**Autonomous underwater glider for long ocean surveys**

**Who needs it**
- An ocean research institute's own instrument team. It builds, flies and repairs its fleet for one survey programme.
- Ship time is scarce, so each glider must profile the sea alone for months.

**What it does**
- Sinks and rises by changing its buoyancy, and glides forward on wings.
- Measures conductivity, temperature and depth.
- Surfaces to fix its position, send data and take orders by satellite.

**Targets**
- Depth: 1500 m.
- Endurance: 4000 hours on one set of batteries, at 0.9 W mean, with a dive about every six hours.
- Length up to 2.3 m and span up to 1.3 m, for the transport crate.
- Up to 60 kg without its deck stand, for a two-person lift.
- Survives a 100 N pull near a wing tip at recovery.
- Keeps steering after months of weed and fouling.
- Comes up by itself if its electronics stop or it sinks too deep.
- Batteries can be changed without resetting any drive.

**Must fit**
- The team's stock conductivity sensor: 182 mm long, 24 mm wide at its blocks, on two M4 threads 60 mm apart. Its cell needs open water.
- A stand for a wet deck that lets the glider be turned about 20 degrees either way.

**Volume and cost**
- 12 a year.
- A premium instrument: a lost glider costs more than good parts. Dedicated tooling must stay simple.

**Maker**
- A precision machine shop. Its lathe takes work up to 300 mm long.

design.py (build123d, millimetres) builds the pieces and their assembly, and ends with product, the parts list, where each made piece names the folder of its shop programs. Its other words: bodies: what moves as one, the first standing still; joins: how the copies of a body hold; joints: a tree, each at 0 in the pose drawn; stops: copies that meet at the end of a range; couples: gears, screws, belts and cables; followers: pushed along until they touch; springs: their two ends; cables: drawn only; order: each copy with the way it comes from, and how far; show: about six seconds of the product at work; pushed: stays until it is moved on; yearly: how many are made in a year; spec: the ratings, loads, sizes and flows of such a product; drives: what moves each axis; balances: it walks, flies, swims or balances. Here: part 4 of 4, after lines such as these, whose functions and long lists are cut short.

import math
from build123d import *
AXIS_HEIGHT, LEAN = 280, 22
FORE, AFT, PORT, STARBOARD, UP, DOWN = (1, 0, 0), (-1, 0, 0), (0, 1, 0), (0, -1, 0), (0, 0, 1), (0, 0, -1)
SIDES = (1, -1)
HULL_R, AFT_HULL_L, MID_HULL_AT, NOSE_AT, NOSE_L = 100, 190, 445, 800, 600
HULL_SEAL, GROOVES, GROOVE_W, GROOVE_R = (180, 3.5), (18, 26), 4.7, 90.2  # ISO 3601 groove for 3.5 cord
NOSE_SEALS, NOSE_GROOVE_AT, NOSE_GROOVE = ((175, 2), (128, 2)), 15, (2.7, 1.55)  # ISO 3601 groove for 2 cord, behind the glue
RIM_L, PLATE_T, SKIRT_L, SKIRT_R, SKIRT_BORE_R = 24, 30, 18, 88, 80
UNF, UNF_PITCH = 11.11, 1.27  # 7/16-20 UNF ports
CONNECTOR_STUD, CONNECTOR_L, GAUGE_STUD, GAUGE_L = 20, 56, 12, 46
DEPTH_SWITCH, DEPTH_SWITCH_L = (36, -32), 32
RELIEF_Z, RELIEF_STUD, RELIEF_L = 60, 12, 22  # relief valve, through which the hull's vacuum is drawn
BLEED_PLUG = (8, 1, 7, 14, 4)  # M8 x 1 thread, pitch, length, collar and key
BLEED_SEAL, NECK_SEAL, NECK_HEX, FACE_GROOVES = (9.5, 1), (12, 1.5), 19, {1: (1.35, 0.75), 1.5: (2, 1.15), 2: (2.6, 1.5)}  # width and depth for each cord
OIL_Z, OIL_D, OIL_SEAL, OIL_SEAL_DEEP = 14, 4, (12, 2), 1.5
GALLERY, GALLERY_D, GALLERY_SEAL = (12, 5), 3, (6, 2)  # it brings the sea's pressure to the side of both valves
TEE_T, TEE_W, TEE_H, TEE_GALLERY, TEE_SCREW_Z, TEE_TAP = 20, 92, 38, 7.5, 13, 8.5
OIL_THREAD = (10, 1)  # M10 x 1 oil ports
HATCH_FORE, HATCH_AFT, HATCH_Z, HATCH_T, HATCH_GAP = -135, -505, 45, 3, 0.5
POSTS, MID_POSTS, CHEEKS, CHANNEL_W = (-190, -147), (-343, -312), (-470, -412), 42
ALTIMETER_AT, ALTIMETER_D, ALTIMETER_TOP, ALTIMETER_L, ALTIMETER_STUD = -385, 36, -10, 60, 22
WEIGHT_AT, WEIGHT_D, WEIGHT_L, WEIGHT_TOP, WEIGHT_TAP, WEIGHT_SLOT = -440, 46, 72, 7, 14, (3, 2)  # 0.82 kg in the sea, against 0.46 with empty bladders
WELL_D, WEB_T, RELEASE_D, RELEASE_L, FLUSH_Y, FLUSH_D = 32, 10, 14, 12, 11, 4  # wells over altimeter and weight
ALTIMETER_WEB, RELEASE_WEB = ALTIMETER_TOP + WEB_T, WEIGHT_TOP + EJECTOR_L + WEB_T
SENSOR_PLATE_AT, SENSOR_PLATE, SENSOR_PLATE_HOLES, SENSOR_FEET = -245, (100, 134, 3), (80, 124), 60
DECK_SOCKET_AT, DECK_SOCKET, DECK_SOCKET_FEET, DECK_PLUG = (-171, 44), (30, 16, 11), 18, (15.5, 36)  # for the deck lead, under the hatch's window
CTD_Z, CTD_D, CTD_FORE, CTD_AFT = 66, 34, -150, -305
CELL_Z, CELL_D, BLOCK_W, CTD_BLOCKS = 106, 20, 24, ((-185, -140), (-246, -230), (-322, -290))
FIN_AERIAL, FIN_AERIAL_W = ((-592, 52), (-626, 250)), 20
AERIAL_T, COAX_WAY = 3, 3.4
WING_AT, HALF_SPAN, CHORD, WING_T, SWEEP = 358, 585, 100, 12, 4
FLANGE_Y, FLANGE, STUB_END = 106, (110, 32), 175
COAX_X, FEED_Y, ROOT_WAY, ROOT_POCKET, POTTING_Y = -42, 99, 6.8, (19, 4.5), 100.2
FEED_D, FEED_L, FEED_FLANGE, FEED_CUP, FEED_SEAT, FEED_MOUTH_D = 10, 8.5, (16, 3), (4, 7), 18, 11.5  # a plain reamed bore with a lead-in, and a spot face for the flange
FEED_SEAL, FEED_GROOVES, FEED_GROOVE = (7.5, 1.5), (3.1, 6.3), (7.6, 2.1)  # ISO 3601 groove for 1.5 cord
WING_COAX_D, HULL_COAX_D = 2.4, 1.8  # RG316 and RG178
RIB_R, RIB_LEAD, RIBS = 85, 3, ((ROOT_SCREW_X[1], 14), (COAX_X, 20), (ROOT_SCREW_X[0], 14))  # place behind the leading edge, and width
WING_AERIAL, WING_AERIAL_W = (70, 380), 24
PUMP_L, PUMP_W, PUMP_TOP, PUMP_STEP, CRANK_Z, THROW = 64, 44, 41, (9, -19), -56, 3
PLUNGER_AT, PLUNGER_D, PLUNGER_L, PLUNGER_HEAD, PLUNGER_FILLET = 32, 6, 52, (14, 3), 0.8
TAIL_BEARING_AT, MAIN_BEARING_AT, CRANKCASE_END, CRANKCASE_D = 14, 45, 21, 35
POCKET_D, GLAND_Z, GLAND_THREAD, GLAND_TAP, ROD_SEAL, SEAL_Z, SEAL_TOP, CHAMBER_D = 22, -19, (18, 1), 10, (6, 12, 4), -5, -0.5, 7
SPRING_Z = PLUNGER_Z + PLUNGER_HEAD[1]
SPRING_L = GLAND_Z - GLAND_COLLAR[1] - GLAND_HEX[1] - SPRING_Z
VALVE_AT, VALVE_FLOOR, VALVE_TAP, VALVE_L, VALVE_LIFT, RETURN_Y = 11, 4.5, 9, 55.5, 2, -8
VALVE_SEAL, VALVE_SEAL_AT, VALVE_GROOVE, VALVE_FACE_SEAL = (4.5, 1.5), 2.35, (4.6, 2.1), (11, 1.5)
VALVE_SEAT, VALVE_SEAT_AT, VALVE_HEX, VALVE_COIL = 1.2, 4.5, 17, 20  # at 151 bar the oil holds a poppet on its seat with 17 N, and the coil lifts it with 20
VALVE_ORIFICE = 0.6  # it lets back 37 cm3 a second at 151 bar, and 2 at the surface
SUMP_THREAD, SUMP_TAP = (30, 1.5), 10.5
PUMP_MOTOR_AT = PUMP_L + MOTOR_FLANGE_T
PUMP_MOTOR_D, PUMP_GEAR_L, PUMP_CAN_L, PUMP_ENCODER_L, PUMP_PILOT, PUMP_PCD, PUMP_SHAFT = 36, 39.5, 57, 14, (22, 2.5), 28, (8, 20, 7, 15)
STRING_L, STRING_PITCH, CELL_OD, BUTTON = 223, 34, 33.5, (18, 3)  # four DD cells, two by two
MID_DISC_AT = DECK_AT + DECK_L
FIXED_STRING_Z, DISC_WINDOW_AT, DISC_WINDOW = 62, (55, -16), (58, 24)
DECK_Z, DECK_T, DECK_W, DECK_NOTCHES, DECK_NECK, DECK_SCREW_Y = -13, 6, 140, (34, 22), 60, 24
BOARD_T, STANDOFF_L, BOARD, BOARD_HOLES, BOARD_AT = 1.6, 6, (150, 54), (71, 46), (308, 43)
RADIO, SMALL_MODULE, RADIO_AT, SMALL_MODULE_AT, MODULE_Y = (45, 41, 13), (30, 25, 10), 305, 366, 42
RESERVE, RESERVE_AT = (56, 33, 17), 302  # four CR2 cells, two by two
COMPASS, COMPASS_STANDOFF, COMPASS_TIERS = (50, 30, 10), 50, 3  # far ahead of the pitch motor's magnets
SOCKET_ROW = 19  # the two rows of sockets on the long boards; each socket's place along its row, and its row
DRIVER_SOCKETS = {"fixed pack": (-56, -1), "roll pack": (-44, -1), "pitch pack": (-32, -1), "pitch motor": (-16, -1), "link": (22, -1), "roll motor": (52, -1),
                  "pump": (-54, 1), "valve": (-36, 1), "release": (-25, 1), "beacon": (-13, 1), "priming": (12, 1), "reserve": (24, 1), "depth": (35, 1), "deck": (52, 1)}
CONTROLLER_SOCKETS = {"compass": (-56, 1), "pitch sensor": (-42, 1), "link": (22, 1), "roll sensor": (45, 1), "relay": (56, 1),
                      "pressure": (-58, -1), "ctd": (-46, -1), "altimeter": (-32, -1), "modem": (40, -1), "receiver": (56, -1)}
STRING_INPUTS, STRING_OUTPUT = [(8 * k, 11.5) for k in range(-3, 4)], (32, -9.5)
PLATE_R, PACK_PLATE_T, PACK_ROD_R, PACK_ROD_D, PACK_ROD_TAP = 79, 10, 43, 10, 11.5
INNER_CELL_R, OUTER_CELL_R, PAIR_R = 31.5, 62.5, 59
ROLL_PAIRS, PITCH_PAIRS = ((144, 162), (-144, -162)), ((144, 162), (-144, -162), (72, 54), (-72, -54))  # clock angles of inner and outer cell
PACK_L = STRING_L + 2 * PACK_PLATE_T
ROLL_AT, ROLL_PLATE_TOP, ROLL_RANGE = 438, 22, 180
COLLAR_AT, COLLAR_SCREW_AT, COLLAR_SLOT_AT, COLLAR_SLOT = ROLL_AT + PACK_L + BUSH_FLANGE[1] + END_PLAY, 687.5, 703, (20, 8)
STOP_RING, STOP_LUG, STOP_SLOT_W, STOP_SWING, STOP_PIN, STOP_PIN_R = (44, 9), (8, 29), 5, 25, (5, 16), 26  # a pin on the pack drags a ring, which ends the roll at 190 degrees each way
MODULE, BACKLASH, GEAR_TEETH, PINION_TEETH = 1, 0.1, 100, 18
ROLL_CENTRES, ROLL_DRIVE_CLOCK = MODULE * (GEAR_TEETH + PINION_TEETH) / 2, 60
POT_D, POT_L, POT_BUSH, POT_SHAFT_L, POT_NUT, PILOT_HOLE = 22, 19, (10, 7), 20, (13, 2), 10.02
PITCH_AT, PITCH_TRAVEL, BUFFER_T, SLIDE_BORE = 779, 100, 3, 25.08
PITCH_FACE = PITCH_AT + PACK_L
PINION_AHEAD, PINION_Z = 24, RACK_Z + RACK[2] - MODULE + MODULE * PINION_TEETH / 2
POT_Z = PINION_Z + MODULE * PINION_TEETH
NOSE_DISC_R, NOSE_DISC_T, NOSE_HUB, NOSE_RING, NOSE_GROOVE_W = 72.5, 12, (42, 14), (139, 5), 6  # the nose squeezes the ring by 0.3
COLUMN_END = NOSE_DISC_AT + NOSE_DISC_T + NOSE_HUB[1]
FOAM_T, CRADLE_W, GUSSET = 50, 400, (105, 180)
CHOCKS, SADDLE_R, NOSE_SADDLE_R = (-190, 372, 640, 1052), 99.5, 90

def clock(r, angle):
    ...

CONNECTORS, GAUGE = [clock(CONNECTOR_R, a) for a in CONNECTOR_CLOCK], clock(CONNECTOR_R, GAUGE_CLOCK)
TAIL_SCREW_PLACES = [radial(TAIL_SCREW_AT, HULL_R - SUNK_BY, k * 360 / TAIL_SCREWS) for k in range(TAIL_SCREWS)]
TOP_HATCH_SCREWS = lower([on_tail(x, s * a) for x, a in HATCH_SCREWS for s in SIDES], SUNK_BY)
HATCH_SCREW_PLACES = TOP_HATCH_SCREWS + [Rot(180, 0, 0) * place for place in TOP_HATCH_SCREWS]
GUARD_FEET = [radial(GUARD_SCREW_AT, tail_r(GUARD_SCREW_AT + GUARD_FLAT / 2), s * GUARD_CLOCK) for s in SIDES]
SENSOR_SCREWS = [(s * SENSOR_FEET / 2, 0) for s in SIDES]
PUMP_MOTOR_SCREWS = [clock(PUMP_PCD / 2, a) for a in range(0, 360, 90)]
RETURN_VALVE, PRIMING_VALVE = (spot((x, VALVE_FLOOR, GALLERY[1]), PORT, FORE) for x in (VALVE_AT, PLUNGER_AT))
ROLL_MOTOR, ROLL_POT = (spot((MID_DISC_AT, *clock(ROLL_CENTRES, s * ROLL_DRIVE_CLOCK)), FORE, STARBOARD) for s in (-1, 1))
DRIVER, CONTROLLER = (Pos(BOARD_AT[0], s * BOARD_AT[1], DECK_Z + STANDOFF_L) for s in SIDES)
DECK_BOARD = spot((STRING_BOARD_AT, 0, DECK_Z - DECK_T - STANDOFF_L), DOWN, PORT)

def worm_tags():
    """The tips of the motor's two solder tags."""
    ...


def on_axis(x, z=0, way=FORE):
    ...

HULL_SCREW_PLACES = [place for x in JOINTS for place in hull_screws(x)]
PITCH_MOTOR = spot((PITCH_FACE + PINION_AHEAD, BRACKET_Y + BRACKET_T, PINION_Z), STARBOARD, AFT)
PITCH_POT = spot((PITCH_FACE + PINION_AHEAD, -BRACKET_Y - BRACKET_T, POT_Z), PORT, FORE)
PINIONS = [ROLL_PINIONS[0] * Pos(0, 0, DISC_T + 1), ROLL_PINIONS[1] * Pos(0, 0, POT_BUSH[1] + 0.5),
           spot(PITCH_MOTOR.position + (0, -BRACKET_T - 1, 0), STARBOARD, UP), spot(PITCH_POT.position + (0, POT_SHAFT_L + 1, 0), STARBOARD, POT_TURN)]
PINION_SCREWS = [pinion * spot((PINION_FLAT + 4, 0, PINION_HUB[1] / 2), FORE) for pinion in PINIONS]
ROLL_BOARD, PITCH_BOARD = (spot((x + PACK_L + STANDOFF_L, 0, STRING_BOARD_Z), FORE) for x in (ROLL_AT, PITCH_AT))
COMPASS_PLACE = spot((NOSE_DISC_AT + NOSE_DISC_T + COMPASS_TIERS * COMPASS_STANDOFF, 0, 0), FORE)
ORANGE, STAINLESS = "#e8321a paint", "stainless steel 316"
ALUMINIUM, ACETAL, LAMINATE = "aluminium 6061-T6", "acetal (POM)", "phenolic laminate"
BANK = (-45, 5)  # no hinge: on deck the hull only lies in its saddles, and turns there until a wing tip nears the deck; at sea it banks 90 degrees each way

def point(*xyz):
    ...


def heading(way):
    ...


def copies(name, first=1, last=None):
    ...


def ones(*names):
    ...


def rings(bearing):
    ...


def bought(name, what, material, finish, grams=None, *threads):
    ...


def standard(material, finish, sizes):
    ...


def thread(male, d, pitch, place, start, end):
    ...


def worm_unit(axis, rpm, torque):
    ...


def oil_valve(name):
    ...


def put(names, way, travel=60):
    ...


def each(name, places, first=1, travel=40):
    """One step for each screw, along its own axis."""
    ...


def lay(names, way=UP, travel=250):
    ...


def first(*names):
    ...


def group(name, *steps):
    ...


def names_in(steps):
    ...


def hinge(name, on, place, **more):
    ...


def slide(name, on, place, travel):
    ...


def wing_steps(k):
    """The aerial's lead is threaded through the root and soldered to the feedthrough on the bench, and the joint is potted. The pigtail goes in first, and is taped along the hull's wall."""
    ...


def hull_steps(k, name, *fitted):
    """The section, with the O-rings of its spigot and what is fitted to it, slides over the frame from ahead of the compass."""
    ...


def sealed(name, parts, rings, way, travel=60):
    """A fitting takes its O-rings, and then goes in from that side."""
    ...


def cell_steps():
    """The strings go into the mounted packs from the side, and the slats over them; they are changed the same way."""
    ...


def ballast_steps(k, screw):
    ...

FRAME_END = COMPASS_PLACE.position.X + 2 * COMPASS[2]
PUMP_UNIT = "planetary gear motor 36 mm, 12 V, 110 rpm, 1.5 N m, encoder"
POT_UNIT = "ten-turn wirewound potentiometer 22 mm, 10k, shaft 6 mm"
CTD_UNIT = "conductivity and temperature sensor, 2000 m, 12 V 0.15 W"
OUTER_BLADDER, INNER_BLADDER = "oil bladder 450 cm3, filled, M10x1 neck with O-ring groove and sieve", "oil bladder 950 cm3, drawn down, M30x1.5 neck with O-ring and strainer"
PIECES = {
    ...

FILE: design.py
    **standard(STAINLESS, "stainless steel", {
        "Hull screw": "ISO10642 M4x12", "Tail screw": "ISO10642 M5x20", "Anode screw": "ISO4762 M5x16", "Wing root screw": "ISO10642 M5x16", "Hatch screw": "ISO10642 M4x12",
        "Fin bolt": "ISO4762 M4x35", "Sensor screw": "ISO7380 M4x12", "Guard screw": "ISO7380 M3x10", "Altimeter nut": "ISO4035 M12", "Oil tee screw": "ISO4762 M5x30",
        "Pump bolt": "ISO4762 M5x70", "Crank set screw, thread lock": "ISO4026 M4x6", "Motor flange screw, thread lock": "ISO4762 M4x16", "Pump motor screw, thread lock": "ISO4762 M3x8", "Tray screw, thread lock": "ISO7380 M4x6",
        "Tie rod screw, thread lock": "ISO4762 M5x12", "Hub screw": "ISO4762 M4x10", "Hub set screw, thread lock": "ISO4026 M4x12",
        "Nose disc set screw": "ISO4026 M4x10", "Steady set screw": "ISO4026 M4x10", "Fore ballast screw, thread lock": "ISO4762 M5x30", "Cup screw, thread lock": "ISO7380 M3x8", "Slat screw": "ISO10642 M3x10",
        "Deck screw": "ISO4762 M3x12", "Stop pin": "ISO2338 5x16", "Bracket dowel": "ISO2338 3x10",
        "Board screw": "ISO4762 M3x5", "Module screw": "ISO4762 M3x8", "Pack screw, thread lock": "ISO7380 M4x20", "Gear screw, thread lock": "ISO4762 M4x25", "Roll motor screw": "ISO4762 M3x8",
        "Pitch motor screw": "ISO4762 M3x6", "Pinion set screw, thread lock": "ISO4026 M3x4", "Rack screw, thread lock": "ISO4762 M3x8", "Bracket screw": "ISO4762 M4x12"}),
    **standard("alloy steel 42CrMo4", "zinc steel", {"Collar set screw, thread lock": "ISO4026 M4x12"}),  # hardness class 45H: it is also the roll's hard stop
    **standard("rubber NBR", "black rubber", {name: "ORING {}x{}".format(*size) for name, size in (
        ("Hull O-ring", HULL_SEAL), ("Nose middle O-ring", NOSE_SEALS[0]), ("Nose tip O-ring", NOSE_SEALS[1]), ("Feedthrough O-ring", FEED_SEAL), ("Oil port O-ring", OIL_SEAL), ("Gallery O-ring", GALLERY_SEAL),
        ("Bleed plug seal", BLEED_SEAL), ("Bladder neck O-ring", NECK_SEAL), ("Valve nose O-ring", VALVE_SEAL), ("Valve face O-ring", VALVE_FACE_SEAL), ("Nose disc cushion ring", NOSE_RING))}),
    **standard("bearing steel 100Cr6", "steel", {f"{name} bearing {ring} ring": f"BEARING {size}" for name, size in (("Tail", 688), ("Cam", 6902), ("Main", 6805)) for ring in ("inner", "outer")}),

    # The beacon's connector has a coaxial insert in place of its pins
    **bought("Wet connector", "wet-mate bulkhead connector with plug, 4 pins 5 A, 7/16-20, with face seal", "stainless steel 316 and neoprene", "black rubber", 60, thread(True, UNF, UNF_PITCH, Pos(), 0, -CONNECTOR_STUD)),
    **bought("Pressure sensor", "pressure sensor 200 bar, 7/16-20, with face seal, 0.5 to 4.5 V", STAINLESS, "stainless steel", 70, thread(True, UNF, UNF_PITCH, Pos(), 0, -GAUGE_STUD)),
    **bought("Depth switch", "pressure switch 7/16-20 with face seal, closes at 165 bar, holds 400 bar, two wires", STAINLESS, "stainless steel", 50, thread(True, UNF, UNF_PITCH, Pos(), 0, -GAUGE_STUD)),
    **bought("Relief valve", "pressure relief valve 7/16-20 with face seal and vacuum port, lets out at 0.3 bar, holds 600 bar from outside", STAINLESS, "stainless steel", 42, thread(True, UNF, UNF_PITCH, Pos(), 0, -RELIEF_STUD)),
    **bought("Deck socket", "wet-mate socket with shorting plug, 4 pins, on a foot 30 x 16, with its lead", "stainless steel 316 and neoprene", "black rubber", 24,
             *(thread(False, 4, 0.7, Pos(s * DECK_SOCKET_FEET / 2, 0, 0), 0, 10.5) for s in SIDES)),
    **bought("Bleed plug", "screw plug M8x1 with an O-ring groove in its collar, stainless, hexagon socket", STAINLESS, "stainless steel", None, thread(True, *BLEED_PLUG[:2], Pos(), -1.5, -BLEED_PLUG[2])),
    **bought("Anode", "zinc disc anode 36 x 10, counterbored", "zinc", "zinc", 69),
    **bought("Wing aerial", "potted strip aerial, 1575 and 1620 MHz", "epoxy", "#7a2010 plastic", 34), **bought("Fin aerial", "potted strip aerial, 401 MHz", "epoxy", "#7a2010 plastic", 19),
    **bought("Coaxial feedthrough", "glass-sealed coaxial feedthrough, 600 bar, push-in barrel 10 mm with two O-ring grooves, solder cup and pigtail", STAINLESS, "stainless steel", 9),
    **bought("Root potting", "polyurethane potting resin for subsea cable joints", "polyurethane", "black plastic", 3),
    **bought("CTD body", CTD_UNIT, "acetal and titanium", "white plastic", 480, *(thread(False, 4, 0.7, Pos(SENSOR_PLATE_AT + x, y, HATCH_Z + SENSOR_PLATE[2]), 0, 10.5) for x, y in SENSOR_SCREWS)),
    **bought("CTD cell", CTD_UNIT, "glass in polyurethane", "black plastic", 45),
    **bought("Altimeter", "altimeter transducer 200 kHz, 2000 m, M12 stem, 12 V 0.5 W", "polyurethane and stainless steel 316", "black plastic", 120, thread(True, 12, 1.75, Pos(), WEB_T - 2, ALTIMETER_STUD)),
    **bought("Burn-wire release", "burn-wire release link with cathode cage, keyed and insulated M6 stud with locking patch, two-core lead, 12 V 1 A", "nickel alloy and acetal", "black plastic", 22,
             thread(True, 6, 1, Pos(0, 0, WEIGHT_TOP - RELEASE_WEB), 0, 2 - WEIGHT_TAP)),
    **bought("Outer bladder", OUTER_BLADDER, "rubber NBR", "black rubber", 456),
    **bought("Outer bladder neck", OUTER_BLADDER, STAINLESS, "stainless steel", 22, thread(True, *OIL_THREAD, Pos(), 0, 1.5 - TEE_TAP)),
    **bought("Inner bladder", INNER_BLADDER, "TPU", "#d9b45a plastic", 220),
    **bought("Inner bladder neck", INNER_BLADDER, ALUMINIUM, "aluminium", 28, thread(True, *SUMP_THREAD, Pos(), 0, -8)),
    **bought("Check valve", "insert check valve 8 mm, 350 bar, opens at 0.05 bar", "stainless steel 303", "stainless steel", 3.5),
    **oil_valve("Return valve"), **oil_valve("Priming valve"),
    **bought("Plunger seal", "hydraulic rod seal 6 x 12 x 4, polyurethane u-cup, 400 bar", "polyurethane 93 shore a", "blue", 0.33),
    **bought("Pump gearbox", PUMP_UNIT, "steel and zinc", "steel", 181.7, *(thread(False, 3, 0.5, Pos(*p), 0, -7) for p in PUMP_MOTOR_SCREWS)),
    **bought("Pump motor", PUMP_UNIT, "zinc steel", "grey zinc steel", 227), **bought("Pump motor shaft", PUMP_UNIT, "steel C45", "steel", 11),
    **worm_unit("Roll", 10, 1), **worm_unit("Pitch", 6, 1.5),
    **bought("Potentiometer", POT_UNIT, "plastic and brass", "blue plastic", 17, thread(True, POT_BUSH[0], 0.75, Pos(), 0, POT_BUSH[1])),
    **bought("Potentiometer shaft", POT_UNIT, "stainless steel 303", "stainless steel", 6),
    **bought("Potentiometer nut", "panel nut M10x0.75, 13 across flats", "brass", "nickel", 1.2, thread(False, POT_BUSH[0], 0.75, Pos(), 0, POT_NUT[1])),
    **bought("Roll bush", "flanged plain bush 25 x 28 x 16.5, flange 35, plastic", "filled pa6 with solid lubricant", "dark grey plastic", 3.74),
    **bought("Pinion bush", "flanged plain bush 6 x 8 x 4, flange 12, plastic", "filled pa6 with solid lubricant", "dark grey plastic", 0.22),
    "Cam circlip": {"bought": "shaft circlip DIN 471 15 x 1, groove 14.3 x 1.1", "material": "spring steel", "finish": "blackened spring steel", "grams": 0.72, "flexible": True},
    **bought("Fore buffer", "push-in rubber bumper 10 x 3 for a 4 mm hole", "rubber NBR", "black rubber", 0.4),
    **bought("Harness grommet", "oval grommet 42 x 16 for a tube", "rubber EPDM", "black rubber", 0.8), **bought("Collar grommet", "oval grommet 20 x 8 for a tube", "rubber EPDM", "black rubber", 0.6),
    **bought("Aft buffer", "self-adhesive rubber washer 25.5 x 34 x 3", "rubber NBR", "black rubber", 1.5),
    **bought("Battery string", "battery of four lithium primary DD cells, 14.4 V 20 Ah, with protection fuse and PTC thermistor in series", "lithium sulfuryl chloride cells in a sleeve", "#2b58a8 plastic", 860),
    **bought("Board standoff", "male-female hexagon standoff M3 x 6 + 6, 5.5 across flats, brass", "brass", "brass", 1.41, thread(True, 3, 0.5, Pos(), -0.75, -6), thread(False, 3, 0.5, Pos(), STANDOFF_L, 1.5)),
    **bought("Compass standoff", "male-female hexagon standoff M3 x 50 + 6, 5.5 across flats, brass", "brass", "brass", 11.13, thread(True, 3, 0.5, Pos(), -0.75, -6), thread(False, 3, 0.5, Pos(0, 0, COMPASS_STANDOFF), 0, -7)),
    **bought("Satellite modem", "Iridium short-burst modem, 5 V, 1 W on average and 1.5 A in bursts, coaxial aerial socket", "aluminium", "aluminium", 32),
    **bought("Beacon", "Argos transmitter 401 MHz, 12 V 1 W while switched on, coaxial aerial socket", "aluminium", "aluminium", 32),
    **bought("Reserve battery", "battery of four lithium primary CR2 cells, 12 V 0.8 Ah, with protection fuse and PTC thermistor in series, in a case with screw ears", "lithium manganese dioxide cells in ABS", "black plastic", 54),
    **bought("Position receiver", "GPS receiver, 5 V 0.15 W, coaxial aerial socket", "aluminium", "aluminium", 12),
    **bought("Aerial relay", "coaxial transfer relay, two by two, 5 V", "aluminium", "nickel", 18),
    **bought("Compass", "three-axis compass with pitch and roll, 5 V 0.1 W, serial", "ABS", "black plastic", 20),
    **bought("Desiccant", "silica gel cartridge with screw ears", "PP", "white plastic", 10),
}

CRADLES = ones("Aft cradle plank", "Fore cradle plank", "Cradle middle pad", "Cradle nose chock") + copies("Cradle end pad", 1, 2) + copies("Cradle chock", 1, 3) + copies("Cradle gusset", 1, 6)
MOVING = {
    "pump": ones("Crank", "Crank set screw, thread lock", "Cam circlip", "Pump motor shaft", "Tail bearing inner ring", "Cam bearing inner ring", "Main bearing inner ring"),
    "cam roller": ones("Cam bearing outer ring"),
    "plunger": ones("Plunger"),
    "return valve": ones("Return valve poppet"),
    "priming valve": ones("Priming valve poppet"),
    "roll": [*copies("Battery string", 3, 6), *copies("Roll pack plate", 1, 2), *copies("Pack rod", 1, 3), *copies("Pack screw, thread lock", 1, 5), *copies("Roll bush", 1, 2), *ones("Roll gear", "Roll weight", "Stop pin"),
             *copies("Pack slat", 1, 2), *copies("Slat screw", 1, 4),
             *copies("Gear screw, thread lock", 1, 3), "String board-2", *copies("Board standoff", 16, 18), *copies("Board screw", 16, 18)],
    "roll stop": ones("Stop ring"),
    "roll pinion": ones("Roll motor shaft", "Pinion", "Pinion set screw, thread lock"),
    "roll sensor": ["Potentiometer shaft-1", "Pinion-2", "Pinion set screw, thread lock-2"],
    "pitch": [*copies("Battery string", 7, 13), *copies("Pitch pack plate", 1, 2), *copies("Pack rod", 4, 7), *copies("Pack screw, thread lock", 6, 13), "String board-3", *copies("Board standoff", 19, 21),
              *copies("Board screw", 19, 21), *copies("Drive bracket", 1, 2), *copies("Bracket screw", 1, 4), *ones("Pitch gearbox", "Pitch motor", "Pitch motor tags"), *copies("Pitch motor screw", 1, 4),
              *copies("Bracket dowel", 1, 2), "Potentiometer-2", "Potentiometer nut-2", "Pinion bush-1", *copies("Pack slat", 3, 6), *copies("Slat screw", 5, 12)],
    "pitch pinion": ["Pitch motor shaft-1", "Pitch pinion-1", "Pinion set screw, thread lock-3"],
    "pitch sensor": ["Potentiometer shaft-2", "Pinion-3", "Pinion set screw, thread lock-4"],
}

ORDER = [
    lay(ones("Aft cradle plank", "Fore cradle plank")), lay([*copies("Cradle chock", 1, 3), "Cradle nose chock-1"]),
    lay(["Cradle middle pad-1", *copies("Cradle end pad", 1, 2)]), lay(copies("Cradle gusset", 1, 6)),
    group("glider",
          first("Bulkhead-1"), put(copies("Wet connector", 1, 5), AFT), put(ones("Pressure sensor", "Depth switch"), FORE), put(ones("Relief valve", "Anode"), AFT), put("Anode screw-1", AFT),
          put(copies("Hull O-ring", 1, 2), FORE),
          group("pump",
                first("Pump body-1"), put("Check valve-1", AFT), put("Check valve-2", FORE),
                *(step for k, name in ((1, "Return valve"), (2, "Priming valve")) for step in sealed(name.lower(), ones(name, f"{name} poppet"), (f"Valve face O-ring-{k}", f"Valve nose O-ring-{k}"), PORT)),
                put(ones("Oil port O-ring", "Gallery O-ring"), AFT), *(put(name, DOWN, 100) for name in ones("Plunger seal", "Gland", "Plunger spring", "Plunger")),
                group("pump drive",
                      first("Motor flange-1"), put(ones("Pump gearbox", "Pump motor", "Pump motor shaft"), FORE), put(copies("Pump motor screw, thread lock", 1, 4), AFT),
                      group("crank", first("Crank-1"), put(rings("Main"), FORE), put(rings("Cam"), AFT), put("Cam circlip-1", AFT), put(rings("Tail"), AFT)),
                      put("@crank", AFT), put("Crank set screw, thread lock-1", DOWN, 30)),
                put("@pump drive", FORE), put(copies("Motor flange screw, thread lock", 1, 4), FORE, 130)),  # a pin in the side hole holds the plunger up meanwhile
          put("@pump", FORE), put(copies("Pump bolt", 1, 4), FORE, 140), put(ones("Inner bladder", "Inner bladder neck"), FORE, 140),
          group("tee", first("Oil tee-1"), put("Oil port O-ring-2", FORE), *sealed("bleed plug", ones("Bleed plug"), ones("Bleed plug seal"), STARBOARD)),
          put("@tee", AFT, 80), put(copies("Oil tee screw", 1, 2), AFT, 80),
          *(step for k in (1, 2) for step in sealed(f"bladder {k}", (f"Outer bladder-{k}", f"Outer bladder neck-{k}"), [f"Bladder neck O-ring-{k}"], AFT, 80)),
          put(copies("Aft tie rod", 1, 4), FORE, 210),
          group("electronics",
                first("Deck-1"), put(copies("Board standoff", 1, 12), UP), put(ones("Controller board", "Driver board"), UP), put(copies("Board screw", 1, 12), UP),
                put([*copies("Board standoff", 13, 15), *ones("Satellite modem", "Beacon", "Position receiver", "Aerial relay", "Desiccant", "Reserve battery")], DOWN), put("String board-1", DOWN),
                put(copies("Board screw", 13, 15) + copies("Module screw", 1, 12), DOWN),
                put("Frame disc-1", AFT), put(copies("Deck screw", 1, 2) + copies("Cell cup", 1, 2), AFT), put(copies("Cup screw, thread lock", 1, 4), AFT),
                put("Bladder tray-1", AFT), put(copies("Tray screw, thread lock", 1, 2), AFT, 130)),
          put("@electronics", FORE, 130), put(copies("Fore tie rod", 1, 4), FORE, 250),
          group("column",
                first("Column-1"), put("Column hub-1", AFT, 260), put("Hub set screw, thread lock-1", UP),
                group("roll drive",
                      first("Frame disc-2"), put(ones("Roll gearbox", "Roll motor", "Roll motor tags", "Roll motor shaft"), AFT), put(copies("Roll motor screw", 1, 4), FORE),
                      put(ones("Potentiometer", "Potentiometer shaft"), AFT), put("Potentiometer nut-1", FORE), put(copies("Pinion", 1, 2), FORE), *each("Pinion set screw, thread lock", PINION_SCREWS[:2])),
                put("@roll drive", AFT, 260), put(copies("Hub screw", 1, 2), AFT, 250), put("Harness grommet-1", UP)),
          put("@column", FORE, 250), put(copies("Tie rod screw, thread lock", 1, 4) + copies("Deck screw", 3, 4), FORE, 760),
          *hull_steps(0, "Aft hull-1"), put(copies("Battery string", 1, 2), FORE, 250), put(copies("Cell cup", 3, 4), FORE), put(copies("Cup screw, thread lock", 5, 8), FORE),
          group("roll pack",
                first("Roll pack plate-1"), put("Roll bush-1", AFT), put("Roll gear-1", AFT), put([*copies("Pack rod", 1, 3), "Roll weight-1"], FORE),
                put([*copies("Gear screw, thread lock", 1, 3), "Pack screw, thread lock-1"], AFT), put("Roll pack plate-2", FORE),
                put(["Roll bush-2", "Stop pin-1", *copies("Pack screw, thread lock", 2, 5), *copies("Board standoff", 16, 18)], FORE), put("String board-2", FORE), put(copies("Board screw", 16, 18), FORE)),
          put("@roll pack", FORE, 750), put("Thrust collar-1", FORE, 490), put("Stop ring-1", FORE, 490), put(ones("Collar set screw, thread lock", "Collar grommet"), UP),
          put("Steady-1", FORE, 460), put("Steady set screw-1", UP, 80), put("Aft buffer-1", FORE, 450), put("Rack-1", UP), put(copies("Rack screw, thread lock", 1, 2), UP),
          group("pitch pack",
                first("Pitch pack plate-1"), put(copies("Pack rod", 4, 7), FORE), put(copies("Pack screw, thread lock", 6, 9), AFT), put("Pitch pack plate-2", FORE),
                put(copies("Pack screw, thread lock", 10, 13) + copies("Board standoff", 19, 21) + copies("Bracket dowel", 1, 2), FORE), put("String board-3", FORE), put(copies("Board screw", 19, 21), FORE),
                put("Drive bracket-1", FORE), put(copies("Bracket screw", 1, 2), FORE, 80), put(ones("Pitch gearbox", "Pitch motor", "Pitch motor tags", "Pitch motor shaft"), PORT, 80), put(copies("Pitch motor screw", 1, 4), STARBOARD, 100)),
          put("@pitch pack", FORE, 400), put("Pitch pinion-1", STARBOARD, 100), *each("Pinion set screw, thread lock", PINION_SCREWS[2:3], 3, 60),
          group("pitch sensor",
                first("Drive bracket-2"), put("Pinion bush-1", PORT), put(["Potentiometer-2", "Potentiometer shaft-2"], STARBOARD), put("Potentiometer nut-2", PORT), put("Pinion-3", PORT), *each("Pinion set screw, thread lock", PINION_SCREWS[3:], 4)),
          put("@pitch sensor", STARBOARD, 100), put(copies("Bracket screw", 3, 4), FORE, 150),

          group("nose disc", first("Nose disc-1"), put("Nose disc cushion ring-1", FORE), put(copies("Fore buffer", 1, 2), AFT),
                *(put(copies("Compass standoff", 2 * k + 1, 2 * k + 2), FORE) for k in range(COMPASS_TIERS)), put("Compass-1", FORE), put(copies("Module screw", 13, 14), FORE)),
          put("@nose disc", FORE), put("Nose disc set screw-1", UP, 80), *(step for k in range(3) for step in ballast_steps(k, f"Fore ballast screw, thread lock-{k + 1}")),
          *cell_steps(), *hull_steps(1, "Wing hull-1", *wing_steps(1), *wing_steps(2)),  # the pigtails are plugged into the relay while this section is still 200 short of home
          *hull_steps(2, "Mid hull-1"), *hull_steps(3, "Fore hull-1"),
          group("nose", first("Nose-1"), *(step for name in ("Nose middle", "Nose tip") for step in sealed(name.lower(), ones(name), ones(f"{name} O-ring"), FORE))),
          put("@nose", FORE, FRAME_END - NOSE_AT), *each("Hull screw", HULL_SCREW_PLACES[12:], 13),
          group("tail",
                first("Tail-1"), put("Ring float-1", FORE, 110), put(ones("Altimeter", "Keel float"), DOWN, 110), put(ones("Altimeter nut", "Burn-wire release", "Aft float"), UP, 110),
                put("Bottom hatch-1", DOWN), *each("Hatch screw", HATCH_SCREW_PLACES[6:], 7), put("Ejector spring-1", DOWN, 110), put("Drop weight-1", DOWN, 110),
                group("fin", first("Port fin skin-1"), put("Fin aerial-1", STARBOARD), put("Starboard fin skin-1", STARBOARD), put("Fin fairing-1", PORT), put("Fin fairing-2", STARBOARD)),
                put("@fin", AFT), put(copies("Fin bolt", 1, 2), STARBOARD),
                group("sensor", first(*ones("CTD body", "CTD cell")), put("Sensor plate-1", DOWN), put("Deck socket-1", UP), put(copies("Sensor screw", 1, 4), DOWN)),
                put("@sensor", UP, 80), put(copies("Sensor screw", 5, 8), UP, 80)),
          put("@tail", AFT, 280), *each("Tail screw", TAIL_SCREW_PLACES),  # all five plugs are mated while the tail is still 100 short of home; their leads then fall back into loops
          put("Top hatch-1", UP, 90), *each("Hatch screw", TOP_HATCH_SCREWS),
          *each("Sensor guard", GUARD_FEET), *each("Guard screw", GUARD_FEET)),
    lay(["@glider"], travel=400),
]


def lead(d, colour, *way):
    """A cable along straight runs with bends of four diameters; a body's name in the way stands for the corners after it."""
    body, corners = "hull", []
    for item in way:
        body, corners = (item, corners) if isinstance(item, str) else (body, [*corners, (body, Vector(*item))])
    runs = [b - a for (_, a), (_, b) in zip(corners, corners[1:])]
    wanted = [0, *(4 * d * math.tan(math.radians(a.get_angle(b)) / 2) for a, b in zip(runs, runs[1:])), 0]
    room = [min(1, (run.length - 0.5) / (a + b)) if a + b else 1 for run, a, b in zip(runs, wanted, wanted[1:])]
    cuts = [0, *(cut * min(a, b) for cut, a, b in zip(wanted[1:], room, room[1:])), 0]
    through = [[corners[k + end][0], point(*(corners[k + end][1] + run.normalized() * (1 - 2 * end) * cuts[k + end])), heading(run.normalized())] for k, run in enumerate(runs) for end in (0, 1)]
    return {"d": d, "finish": f"{colour} rubber", "through": through}


def twin(*way):
    """A red and a black wire side by side."""
    return [lead(1.6, colour, *(item if isinstance(item, str) else Vector(*item) - (0, side, 0) for item in way)) for colour, side in zip(("red", "black"), SIDES)]


def spliced(first_part, second_part, *between):
    """Two leads as one, with a free loop where they meet."""
    return {**first_part, "through": first_part["through"] + list(between) + second_part["through"]}


def socket(board, xy, rise, aside=0):
    """Down to a socket from that height over its board."""
    return [tuple((board * Pos(xy[0] + aside, xy[1], BOARD_T + z)).position) for z in (rise, 0)]


def driver(name, rise, aside=0):
    return socket(DRIVER, (DRIVER_SOCKETS[name][0], DRIVER_SOCKETS[name][1] * SOCKET_ROW), rise, aside)


def controller(name, rise):
    return socket(CONTROLLER, (CONTROLLER_SOCKETS[name][0], CONTROLLER_SOCKETS[name][1] * SOCKET_ROW), rise)


def from_pump_bay(x, lane, rise_at, ending):
    """Under the inner bladder, through the aft disc's window and up past the deck."""
    return [(x, *lane), (rise_at, *lane), (rise_at, lane[0], ending[0][2]), *ending]


def into_column(start, lane, down_at, to):
    return [*reversed(start), (down_at, lane[0], start[0][2]), (down_at, *lane), (to, *lane)]


def to_pitch_pack(d, colour, start, lane, down_at, loop, *ending):
    """Through the column, then a free loop ahead of the nose disc and back through one of its windows."""
    y, z = loop
    fixed = lead(d, colour, *into_column(start, lane, down_at, COLUMN_END + 14), (COLUMN_END + 14, -y, z), (LOOP_AT, -y, z))
    return spliced(fixed, lead(d, colour, "pitch", (LOOP_AT, y, z), *ending))


def string_lead(body, face, board, start, k, rise=11):
    end = socket(board, STRING_INPUTS[k], rise)
    return twin(body, (face - PACK_PLATE_T + BUTTON[1], *start), (end[0][0], *start), *end)


def roll_coil():
    """From the collar's slot a turn and a half round it; the last half turn lies loose."""
    def winding(body, angle, r):
        return [body, point(COLLAR_SLOT_AT + 6 * angle / 540, *clock(r, angle)), heading((0, *clock(1, angle + 90)))]

    fixed = lead(3, "red", *into_column(driver("roll pack", 32), (0, 4.5), 230, COLLAR_SLOT_AT - 4), (COLLAR_SLOT_AT - 4, 0, 20))
    end = socket(ROLL_BOARD, STRING_OUTPUT, 21)
    moving = lead(3, "red", "roll", (end[0][0], 34, -20), *end)
    return spliced(fixed, moving, *(winding("hull", a, 30) for a in (45, 135, 225)), winding("roll", 405, 34))


def along_bay(connector, lane):
    """From a wet connector through the ring float, and along the bay to the sensor plate's slot."""
    tip, side = -PLATE_T - CONNECTOR_L, math.copysign(1, lane[0])
    return [(tip, *connector), (tip - 14, *connector), (tip - 24, side * 59, 32), (HATCH_FORE - 5, *lane), (SENSOR_PLATE_AT + 27, *lane)]


def to_tail(connector, lane, loop_y, channel_y):
    """Up into a loop over the sensor plate, which lets the tail be drawn back from the plugs, and on into the channel under the hatch."""
    z, aft, fore = HATCH_Z + SENSOR_PLATE[2] + 2.5, SENSOR_PLATE_AT - 35, SENSOR_PLATE_AT + 33
    return [*along_bay(connector, lane), (SENSOR_PLATE_AT - 5, loop_y, z + 1), (aft, loop_y, z + 1), (aft, loop_y, z + 24), (fore, loop_y, z + 24), (fore, loop_y - math.copysign(4, loop_y), z),
            (CTD_AFT + 12, channel_y, z), (MID_POSTS[1] - 30, channel_y, z)]


def round_deck_edge(x, side, ending):
    y, z = side * (DECK_W / 2 + 4.5), DECK_Z - DECK_T - 6
    return [(x, y, z), (x, y, ending[0][2]), *ending]


def hose_loop():
    """The cell's outlet hose lies in a loop on the hatch."""
    turns = [(-322, 0, CELL_Z, -1, -0.1, 0), (-368, -19, 99, -1, -0.1, -0.1), (-412, 18, 94, 0, 1, -0.1), (-360, 56, 86, 1, 0.1, 0), (-310, 32, 90, 0.5, -0.8, 0.2), (-304, BLOCK_W / 2, 94, 0, -1, 0.1)]
    return {"d": 8, "finish": "black rubber", "through": [["hull", point(*t[:3]), heading(Vector(*t[3:]).normalized())] for t in turns]}


LOOP_AT, UNDER_DECK, CONNECTOR_END = COLUMN_END + 30, DECK_Z - DECK_T, CONNECTOR_STUD - PLATE_T
ROLL_FACE, PITCH_SHAFT, ENCODER_AT = ROLL_AT + PACK_L, PITCH_FACE + PINION_AHEAD, PUMP_MOTOR_AT + PUMP_GEAR_L + PUMP_CAN_L + PUMP_ENCODER_L / 2
ROLL_TAGS, PITCH_TAGS = ([tuple((motor * Pos(*tag)).position) for tag in worm_tags()] for motor in (ROLL_MOTOR, PITCH_MOTOR))
LOW_CELLS = [(clock(INNER_CELL_R, s * ROLL_PAIRS[0][0]), 3 + s) for s in SIDES] + [((s * 52, -35), 3 + 3 * s) for s in SIDES]

# Supply: 13 strings of 14.4 V, 20 Ah, 1 A each, through a fuse and a diode on their pack's string board to the driver board. Each pack's lead, of 0.75 mm2, has a fuse at both ends: 3.15 A on the pack, 5 A on the driver board.
# 14.4 V rail: main fuse 5 A, polarity guard Q1 and switch Q2 on the driver board. A comparator turns it on while the deck socket's key pins see under 70 ohm, as with the shorting plug or the deck lead.
#   Pulling the plug cuts all drives, also with the socket wet. 1 A while pumping at depth, 1.7 A at each stroke's peak, 3 A at the gear motor's peak.
# Abort rail: the packs ahead of main fuse and switch (own fuse of 3.15 A), or else the 12 V reserve battery, each through a diode. It feeds the burn wire (1 A, fuse 2 A, two cores through a wet connector),
#   the beacon (fuse 0.5 A), and a 5 V regulator for comparator and timer (0.7 mA). The wire burns on the processor's order, when its heartbeat has stopped for 8.5 minutes with the plug in,
#   or when the depth switch closes at 1640 m. The beacon is on by the processor's order, or once the timer has run out.
# 5 V rail: converter of 0.5 A on the controller board; it feeds the processor, and through fuses the relay, the encoder and the switched sensors and receiver.
# Modem rail: a converter of its own, 5 V 2 A, for the bursts of 1.5 A.
# Driver board: switch Q4 pump (fuse 2.5 A, slow; one lead with its encoder), bridges U1 roll motor and U2 pitch motor (0.3 A, held to 0.64 A; fuse 1.5 A and two wires each),
#   switches for the return valve and the priming valve (0.7 A, fuse 1.5 A each), all pulsed to 12 V; the deck socket's key and console lines. The worms are the brakes.
# Controller board: one socket and one lead each for both potentiometers, pressure sensor, CTD, altimeter, compass, modem, receiver and aerial relay. CTD, altimeter and receiver have a switch and a fuse each.
#   CTD and altimeter speak RS-232, through 1k and a clamp in each line. A 16-bit converter reads depth, pitch and the vacuum gauge, and its thermometer corrects the vacuum, which tells the oil inside the hull, and any leak.
# Mean power, with a dive every six hours: pump 0.3 W (7 minutes at 14 W), processor and converters 0.2, CTD and 5 V sensors 0.2, radios 0.05, beacon 0.03 (10 minutes a dive), altimeter 0.03, pack drives, valves and abort rail 0.05.
CABLES = [
    *(wire for pack in (("roll", ROLL_FACE, ROLL_BOARD), ("pitch", PITCH_FACE, PITCH_BOARD)) for cell in LOW_CELLS for wire in string_lead(*pack, *cell)),
    *(wire for s in SIDES for wire in string_lead("pitch", PITCH_FACE, PITCH_BOARD, (s * 30, 6), 3 + 2 * s, 15)),
    *twin("pitch", (PITCH_FACE - PACK_PLATE_T + BUTTON[1], -17, 64), (PITCH_FACE + 10, -17, 64), (PITCH_FACE + 10, -52, 48), (PITCH_FACE + 20, -60, 0), *socket(PITCH_BOARD, STRING_INPUTS[3], 19)),
    *twin((271.5, STRING_PITCH / 2, CELL_OD / 2 - FIXED_STRING_Z), (271.5, STRING_PITCH / 2, -36.6), *socket(DECK_BOARD, STRING_INPUTS[5], 10)),
    *twin((200, -STRING_PITCH / 2, FIXED_STRING_Z - CELL_OD / 2), (200, -STRING_PITCH / 2, 34), (214, -36, 14), (214, -36, -38.6), *socket(DECK_BOARD, STRING_INPUTS[0], 12)),
    lead(3, "red", *reversed(socket(DECK_BOARD, STRING_OUTPUT, 25.4)), (216, 37, -52), (216, 37, 14.6), *driver("fixed pack", 20)),
    roll_coil(),
    to_pitch_pack(3, "red", driver("pitch pack", 37), (0, -4.5), 210, (40, -30), (PITCH_FACE + 60, 40, -30), *socket(PITCH_BOARD, STRING_OUTPUT, 24)),
    *(to_pitch_pack(1.8, colour, driver("pitch motor", 42, 1.25 * s), (4.5, 2 * s), 219 + 2 * s, (40, tag[2]), (tag[0] + 30, 40, tag[2]), (tag[0] + 8, *tag[1:]), tag)
      for colour, s, tag in zip(("red", "black"), SIDES, PITCH_TAGS)),
    to_pitch_pack(3, "grey", controller("pitch sensor", 36), (-4.5, 0), 221, (-40, 29), (PITCH_SHAFT + 40, -40, 29), (PITCH_SHAFT, -62, 38), (PITCH_SHAFT, -50, POT_Z), (PITCH_SHAFT, PITCH_POT.position.Y - POT_L - 4, POT_Z)),
    lead(3, "grey", *into_column(controller("compass", 31), (0, 0), 216, COMPASS_PLACE.position.X)),
    *(lead(1.8, colour, tag, (tag[0], 30, tag[2]), *driver("roll motor", tag[2] - DRIVER.position.Z - BOARD_T, 1.25 * s)) for colour, s, tag in zip(("red", "black"), SIDES, ROLL_TAGS)),
    lead(3, "grey", (MID_DISC_AT - POT_L - 4, *clock(ROLL_CENTRES, ROLL_DRIVE_CLOCK)), (376, *clock(ROLL_CENTRES, ROLL_DRIVE_CLOCK)), *controller("roll sensor", 35)),
    lead(5, "grey", *reversed(driver("link", 28)), *controller("link", 28)),
    lead(4, "black", (ENCODER_AT, PUMP_MOTOR_D / 2 + 4, CRANK_Z), (ENCODER_AT, 30, CRANK_Z), *from_pump_bay(ENCODER_AT, (51, -38), 212, driver("pump", 22))),
    *(lead(3, "black", (x, lane[0], GALLERY[1] - VALVE_COIL / 2), *from_pump_bay(x, lane, rise_at, driver(name, rise)))
      for name, x, lane, rise_at, rise in (("valve", VALVE_AT, (49, -30), 206, 28), ("priming", PLUNGER_AT, (52.5, -23), 202, 38))),
    lead(3, "black", (CONNECTOR_END, *CONNECTORS[4]), (56, *CONNECTORS[4]), *from_pump_bay(56, (61, -22), 203, driver("deck", 43))),
    lead(3, "black", (CONNECTOR_END, *CONNECTORS[2]), (20, *CONNECTORS[2]), *from_pump_bay(60, (56, -28), 207, driver("release", 33))),
    lead(3, "grey", (GAUGE_L, *GAUGE), (GAUGE_L + 13, *GAUGE), *from_pump_bay(GAUGE_L + 13, (-51, -29), 212, controller("pressure", 20))),
    *(lead(1.6, colour, *((x, DEPTH_SWITCH[0] + 2 * s, DEPTH_SWITCH[1]) for x in (DEPTH_SWITCH_L, 44)),
           *from_pump_bay(52, (57 + s, -38), 218, [*((x, 52 + s, driver("depth", 17)[0][2]) for x in (230, 330)), *driver("depth", 17, s)])) for colour, s in zip(("red", "black"), (-1, 1))),
    lead(3, "grey", (CONNECTOR_END, *CONNECTORS[1]), (14, *CONNECTORS[1]), *from_pump_bay(45, (-62, -30), 208, controller("ctd", 26))),
    lead(3, "grey", (CONNECTOR_END, *CONNECTORS[3]), (14, *CONNECTORS[3]), *from_pump_bay(45, (-56, -37), 206, controller("altimeter", 32))),
    lead(2.4, "grey", (322, -MODULE_Y - RADIO[1] / 2, UNDER_DECK - 6), *round_deck_edge(322, -1, controller("modem", 16))),
    lead(2.4, "grey", (364, -MODULE_Y - SMALL_MODULE[1] / 2, UNDER_DECK - 6), *round_deck_edge(364, -1, controller("receiver", 16))),
    lead(2.4, "red", (295, MODULE_Y + RADIO[1] / 2, UNDER_DECK - 6), *round_deck_edge(295, 1, driver("beacon", 16))),
    *(lead(1.6, colour, (RESERVE_AT + RESERVE[0] / 2, 10 + s, UNDER_DECK - 9), (339 - s, 10 + s, UNDER_DECK - 9), (339 - s, DECK_W / 2 + 4.5, UNDER_DECK - 9), (339 - s, DECK_W / 2 + 4.5, driver("reserve", 14)[0][2]),
           *driver("reserve", 14, -1.25 * (1 + s))) for colour, s in zip(("red", "black"), SIDES)),
    lead(2.4, "grey", (SMALL_MODULE_AT + SMALL_MODULE[0] / 2, -9, -26), (395, -9, -26), (403, -38, -26), (403, -38, 7.6), *controller("relay", 13)),
    lead(2.4, "brown", (RADIO_AT - RADIO[0] / 2, 57, -27), (240, 57, -27), (215, 62, -32), (45, 62, -32), (14, *CONNECTORS[0]), (CONNECTOR_END, *CONNECTORS[0])),
    *(lead(HULL_COAX_D, "brown", (WING_AT + COAX_X, s * (FEED_Y - FEED_L), 0), (WING_AT + COAX_X, s * (RIB_R - 1), 0), (244, s * (RIB_R - 1), 0), (240, s * 74, -34), (240, s * 56, -48), (356, s * 56, -48), (360, s * 6, -40),
           (360, s * 6, UNDER_DECK - SMALL_MODULE[2])) for s in SIDES),  # taped along the wall, outside the frame's way, and then loose
    lead(2.4, "brown", (SMALL_MODULE_AT - SMALL_MODULE[0] / 2, -9, -26), (339, -9, -26), (339, -30, -26), (RADIO_AT + RADIO[0] / 2, -30, -26)),
    lead(2.4, "brown", (372, -SMALL_MODULE[1] / 2, -24), (372, SMALL_MODULE[1] / 2 - MODULE_Y, -24)),
    *(lead(WING_COAX_D, "brown", (WING_AT + COAX_X, s * (FEED_Y + FEED_CUP[1]), 0), (WING_AT + COAX_X, s * (STUB_END + WING_AERIAL[0] - 11), 0)) for s in SIDES),
    lead(4, "black", (-PLATE_T - CONNECTOR_L, *CONNECTORS[1]), (-102, *CONNECTORS[1]), (-106, -56, 35), (-130, -42, 42), (-150, -42, 44), (-182, -50, 50.5), (-275, -50, 50.5), (-275, -41, 74),
         (-166, -38, CTD_Z), (-166, -CTD_D / 2, CTD_Z)),  # with a loop over the sensor plate, for drawing the tail back
    lead(3, "black", *to_tail(CONNECTORS[3], (-49, 40), -33, -15), (ALTIMETER_AT, 0, 50.5), (ALTIMETER_AT, 0, ALTIMETER_TOP + ALTIMETER_STUD)),
    lead(3, "black", *to_tail(CONNECTORS[2], (44, 40.5), 28, 13), (WEIGHT_AT, 0, 56), (WEIGHT_AT, 0, RELEASE_WEB + RELEASE_L)),
    lead(3, "black", *to_tail(CONNECTORS[0], (49, 40), 36, 17.5), (CHEEKS[0], 15, 49), (HATCH_AFT + 10, 0, HATCH_Z + COAX_WAY / 2), (FIN_AERIAL[0][0] + 8.5, 0, HATCH_Z + COAX_WAY / 2)),
    lead(3, "black", *along_bay(CONNECTORS[4], (52.5, 34.5)), (-266, 46, 39), (-266, 44, 66), (-220, 44, 64), (-202, 44, 53.5), (DECK_SOCKET_AT[0] - DECK_SOCKET[0] / 2, DECK_SOCKET_AT[1], 53.5)),
    hose_loop(),
    lead(4, "black", (-238, BLOCK_W / 2, 112), (-238, 28, 114), (-208, 50, 172), (-178, 56, 160), (-196, 34, 106), (-186, 36, 70), (-186, CTD_D / 2, CTD_Z)),
]

product = {
    "name": "Underwater glider",
    "yearly": 12,
    "pieces": PIECES,
    "bodies": {"cradles": CRADLES, "hull": [name for name in names_in(ORDER) if not any(name in body for body in (CRADLES, *MOVING.values()))], **MOVING},
    "joins": [
        *(["Aft cradle plank-1", name, "glue"] for name in (*copies("Cradle chock", 1, 2), "Cradle middle pad-1", *copies("Cradle end pad", 1, 2))),
        *(["Fore cradle plank-1", name, "glue"] for name in ("Cradle chock-3", "Cradle nose chock-1")),
        *([gusset, chock, "glue"] for gusset, chock in zip(copies("Cradle gusset", 1, 6), (*2 * ["Cradle chock-1"], *2 * ["Cradle chock-2"], *2 * ["Cradle nose chock-1"]))),
        *([f"{a}-{k}", f"{b}-{k}", "glue"] for k in (1, 2) for a, b in (("Wing skin", "Mirrored wing skin"), ("Wing skin", "Wing root"), ("Mirrored wing skin", "Wing root"), ("Wing aerial", "Mirrored wing skin"))),
        ["Port fin skin-1", "Starboard fin skin-1", "glue"], ["Fin aerial-1", "Port fin skin-1", "glue"],
        ["Fin fairing-1", "Port fin skin-1", "glue"], ["Fin fairing-2", "Starboard fin skin-1", "glue"],
        ["Nose middle-1", "Nose-1", "glue"], ["Nose tip-1", "Nose middle-1", "glue"],  # epoxy, which the sea only presses shut
        *([f"Root potting-{k}", f"{name}-{k}", "glue"] for k in (1, 2) for name in ("Wing root", "Coaxial feedthrough")),
        *([f"Check valve-{k}", "Pump body-1", "press"] for k in (1, 2)),
        *([f"{name} bearing inner ring-1", "Crank-1", "press"] for name in ("Tail", "Cam", "Main")),
        ["Stop pin-1", "Roll pack plate-2", "press"], *([f"Bracket dowel-{k}", "Pitch pack plate-2", "press"] for k in (1, 2)),
        *([f"Roll bush-{k}", f"Roll pack plate-{k}", "press"] for k in (1, 2)),
        ["Pinion bush-1", "Drive bracket-2", "press"],
        ["Harness grommet-1", "Column-1", "press"], ["Collar grommet-1", "Thrust collar-1", "press"],
        ["Aft buffer-1", "Thrust collar-1", "glue"], *([f"Fore buffer-{k}", "Nose disc-1", "press"] for k in (1, 2)),
    ],
    "joints": [
        {**hinge("bank", "cradles", on_axis(CHOCKS[1] + FOAM_T / 2)[0], range=list(BANK), lifts_off=True, holds_by=["Cradle chock-2", "Wing hull-1"]), "moves": "hull"},
        slide("pitch", "hull", on_axis(PITCH_AT + PACK_L / 2)[0], [-PITCH_TRAVEL / 2, PITCH_TRAVEL / 2]),
        hinge("pitch pinion", "pitch", PINIONS[2]), hinge("pitch sensor", "pitch", PINIONS[3]),
        hinge("roll", "hull", on_axis(ROLL_AT + PACK_L / 2)[0], range=[-ROLL_RANGE, ROLL_RANGE]),  # the controller ends the range, ten degrees short of the stop
        hinge("roll stop", "hull", on_axis(COLLAR_SCREW_AT)[0], range=[-STOP_SWING, STOP_SWING]),
        hinge("roll pinion", "hull", PINIONS[0]), hinge("roll sensor", "hull", PINIONS[1]),
        hinge("pump", "hull", on_axis(MAIN_BEARING_AT, CRANK_Z)[0]), hinge("cam roller", "pump", on_axis(PLUNGER_AT, CRANK_Z - THROW)[0]),
        slide("plunger", "hull", Pos(PLUNGER_AT, 0, GLAND_Z), [0, 2 * THROW]),
        slide("return valve", "hull", RETURN_VALVE, [0, VALVE_LIFT]), slide("priming valve", "hull", PRIMING_VALVE, [0, VALVE_LIFT]),
    ],
    "stops": [
        {"joint": "pitch", "at": -PITCH_TRAVEL / 2, "between": ones("Pitch pack plate", "Aft buffer")}, {"joint": "pitch", "at": PITCH_TRAVEL / 2, "between": ones("Drive bracket", "Fore buffer")},
        *({"joint": name.lower(), "at": lift, "between": ones(f"{name} poppet", name)} for name in ("Return valve", "Priming valve") for lift in (0, VALVE_LIFT)),
        *({"joint": "roll stop", "at": s * STOP_SWING, "between": ones("Stop ring", "Collar set screw, thread lock")} for s in SIDES),
    ],
    "couples": [
        {"follows": "pitch pinion", "drive": "pitch", "ratio": -360 / (math.pi * MODULE * PINION_TEETH), "between": ["Pitch pinion-1", "Rack-1"]},
        {"follows": "pitch sensor", "drive": "pitch pinion", "ratio": -1, "between": ["Pinion-3", "Pitch pinion-1"]},
        *({"follows": name, "drive": "roll", "ratio": -GEAR_TEETH / PINION_TEETH, "between": [pinion, "Roll gear-1"]} for name, pinion in (("roll pinion", "Pinion-1"), ("roll sensor", "Pinion-2"))),
    ],
    "followers": [{"joint": "plunger", "between": ones("Plunger", "Cam bearing outer ring"), "toward": -1}, {"joint": "roll stop", "between": ones("Stop ring", "Stop pin"), "pushed": True}],
    "springs": [{"copy": "Plunger spring-1", "from": ["plunger", point(PLUNGER_AT, 0, SPRING_Z)], "to": ["hull", point(PLUNGER_AT, 0, SPRING_Z + SPRING_L)]}],
    "drives": [
        {"joint": "pitch", "by": ones("Pitch gearbox", "Pitch motor shaft"), "rated": 150, "peak": 300, "speed": 5, "brake": True},
        {"joint": "roll", "by": ones("Roll gearbox", "Roll motor shaft"), "rated": 5, "peak": 10, "speed": 10, "brake": True},
        {"joint": "pump", "by": ones("Pump gearbox", "Pump motor shaft"), "rated": 1.5, "peak": 2.6, "speed": 660},
        *({"joint": name.lower(), "by": ones(name, f"{name} poppet"), "rated": 20, "peak": 20, "speed": 100} for name in ("Return valve", "Priming valve")),
    ],
    "balances": True,
    "cables": CABLES,
    "order": ORDER,
    "show": [
        {"move": {"pitch": PITCH_TRAVEL / 2, "return valve": VALVE_LIFT}, "seconds": 1},
        {"move": {"roll": 90, "bank": -2 * LEAN, "return valve": 0}, "seconds": 1.5},
        {"move": {"roll": 0, "bank": -LEAN}, "seconds": 1},
        {"move": {"pitch": -PITCH_TRAVEL / 2, "pump": 1440}, "seconds": 1.5, "steady": True},
        {"move": {"pitch": 0, "roll": -90, "bank": 0}, "seconds": 1},
    ],
    "spec": {"grams": 52000 + 9000,
             "size": [2053, None, None], "depth_m": 1500, "volts": 14.4, "watts": 0.9, "run_hours": 4000,
             "loads": [{"in": "Pump body-1", "bar": 151}, {"joint": "pump", "newton_metres": 1.45}, {"joint": "pitch", "newtons": 75}, {"joint": "roll", "newton_metres": 1.35},
                       {"on": "Wing skin-1", "newtons": 100, "way": heading(DOWN), "at": point(WING_AT - CHORD / 2, HALF_SPAN - CHORD / 2, 0)}],  # a hand on the wing at recovery
             "work": [{"drive": "pump", "by": "motor", "out": "plunger", "travel": 2 * THROW, "newtons": 450, "rated": 1500}],  # 151 bar on the plunger, and the drag of its seal
             "flows": [{"of": "oil", "bar": 151, "in": point(-PLATE_T / 2, 0, OIL_Z), "out": point(PUMP_L, 0, OIL_Z), "open": {"return valve": VALVE_LIFT}, "shut": {"return valve": 0}, "bore": VALVE_ORIFICE}]},
}
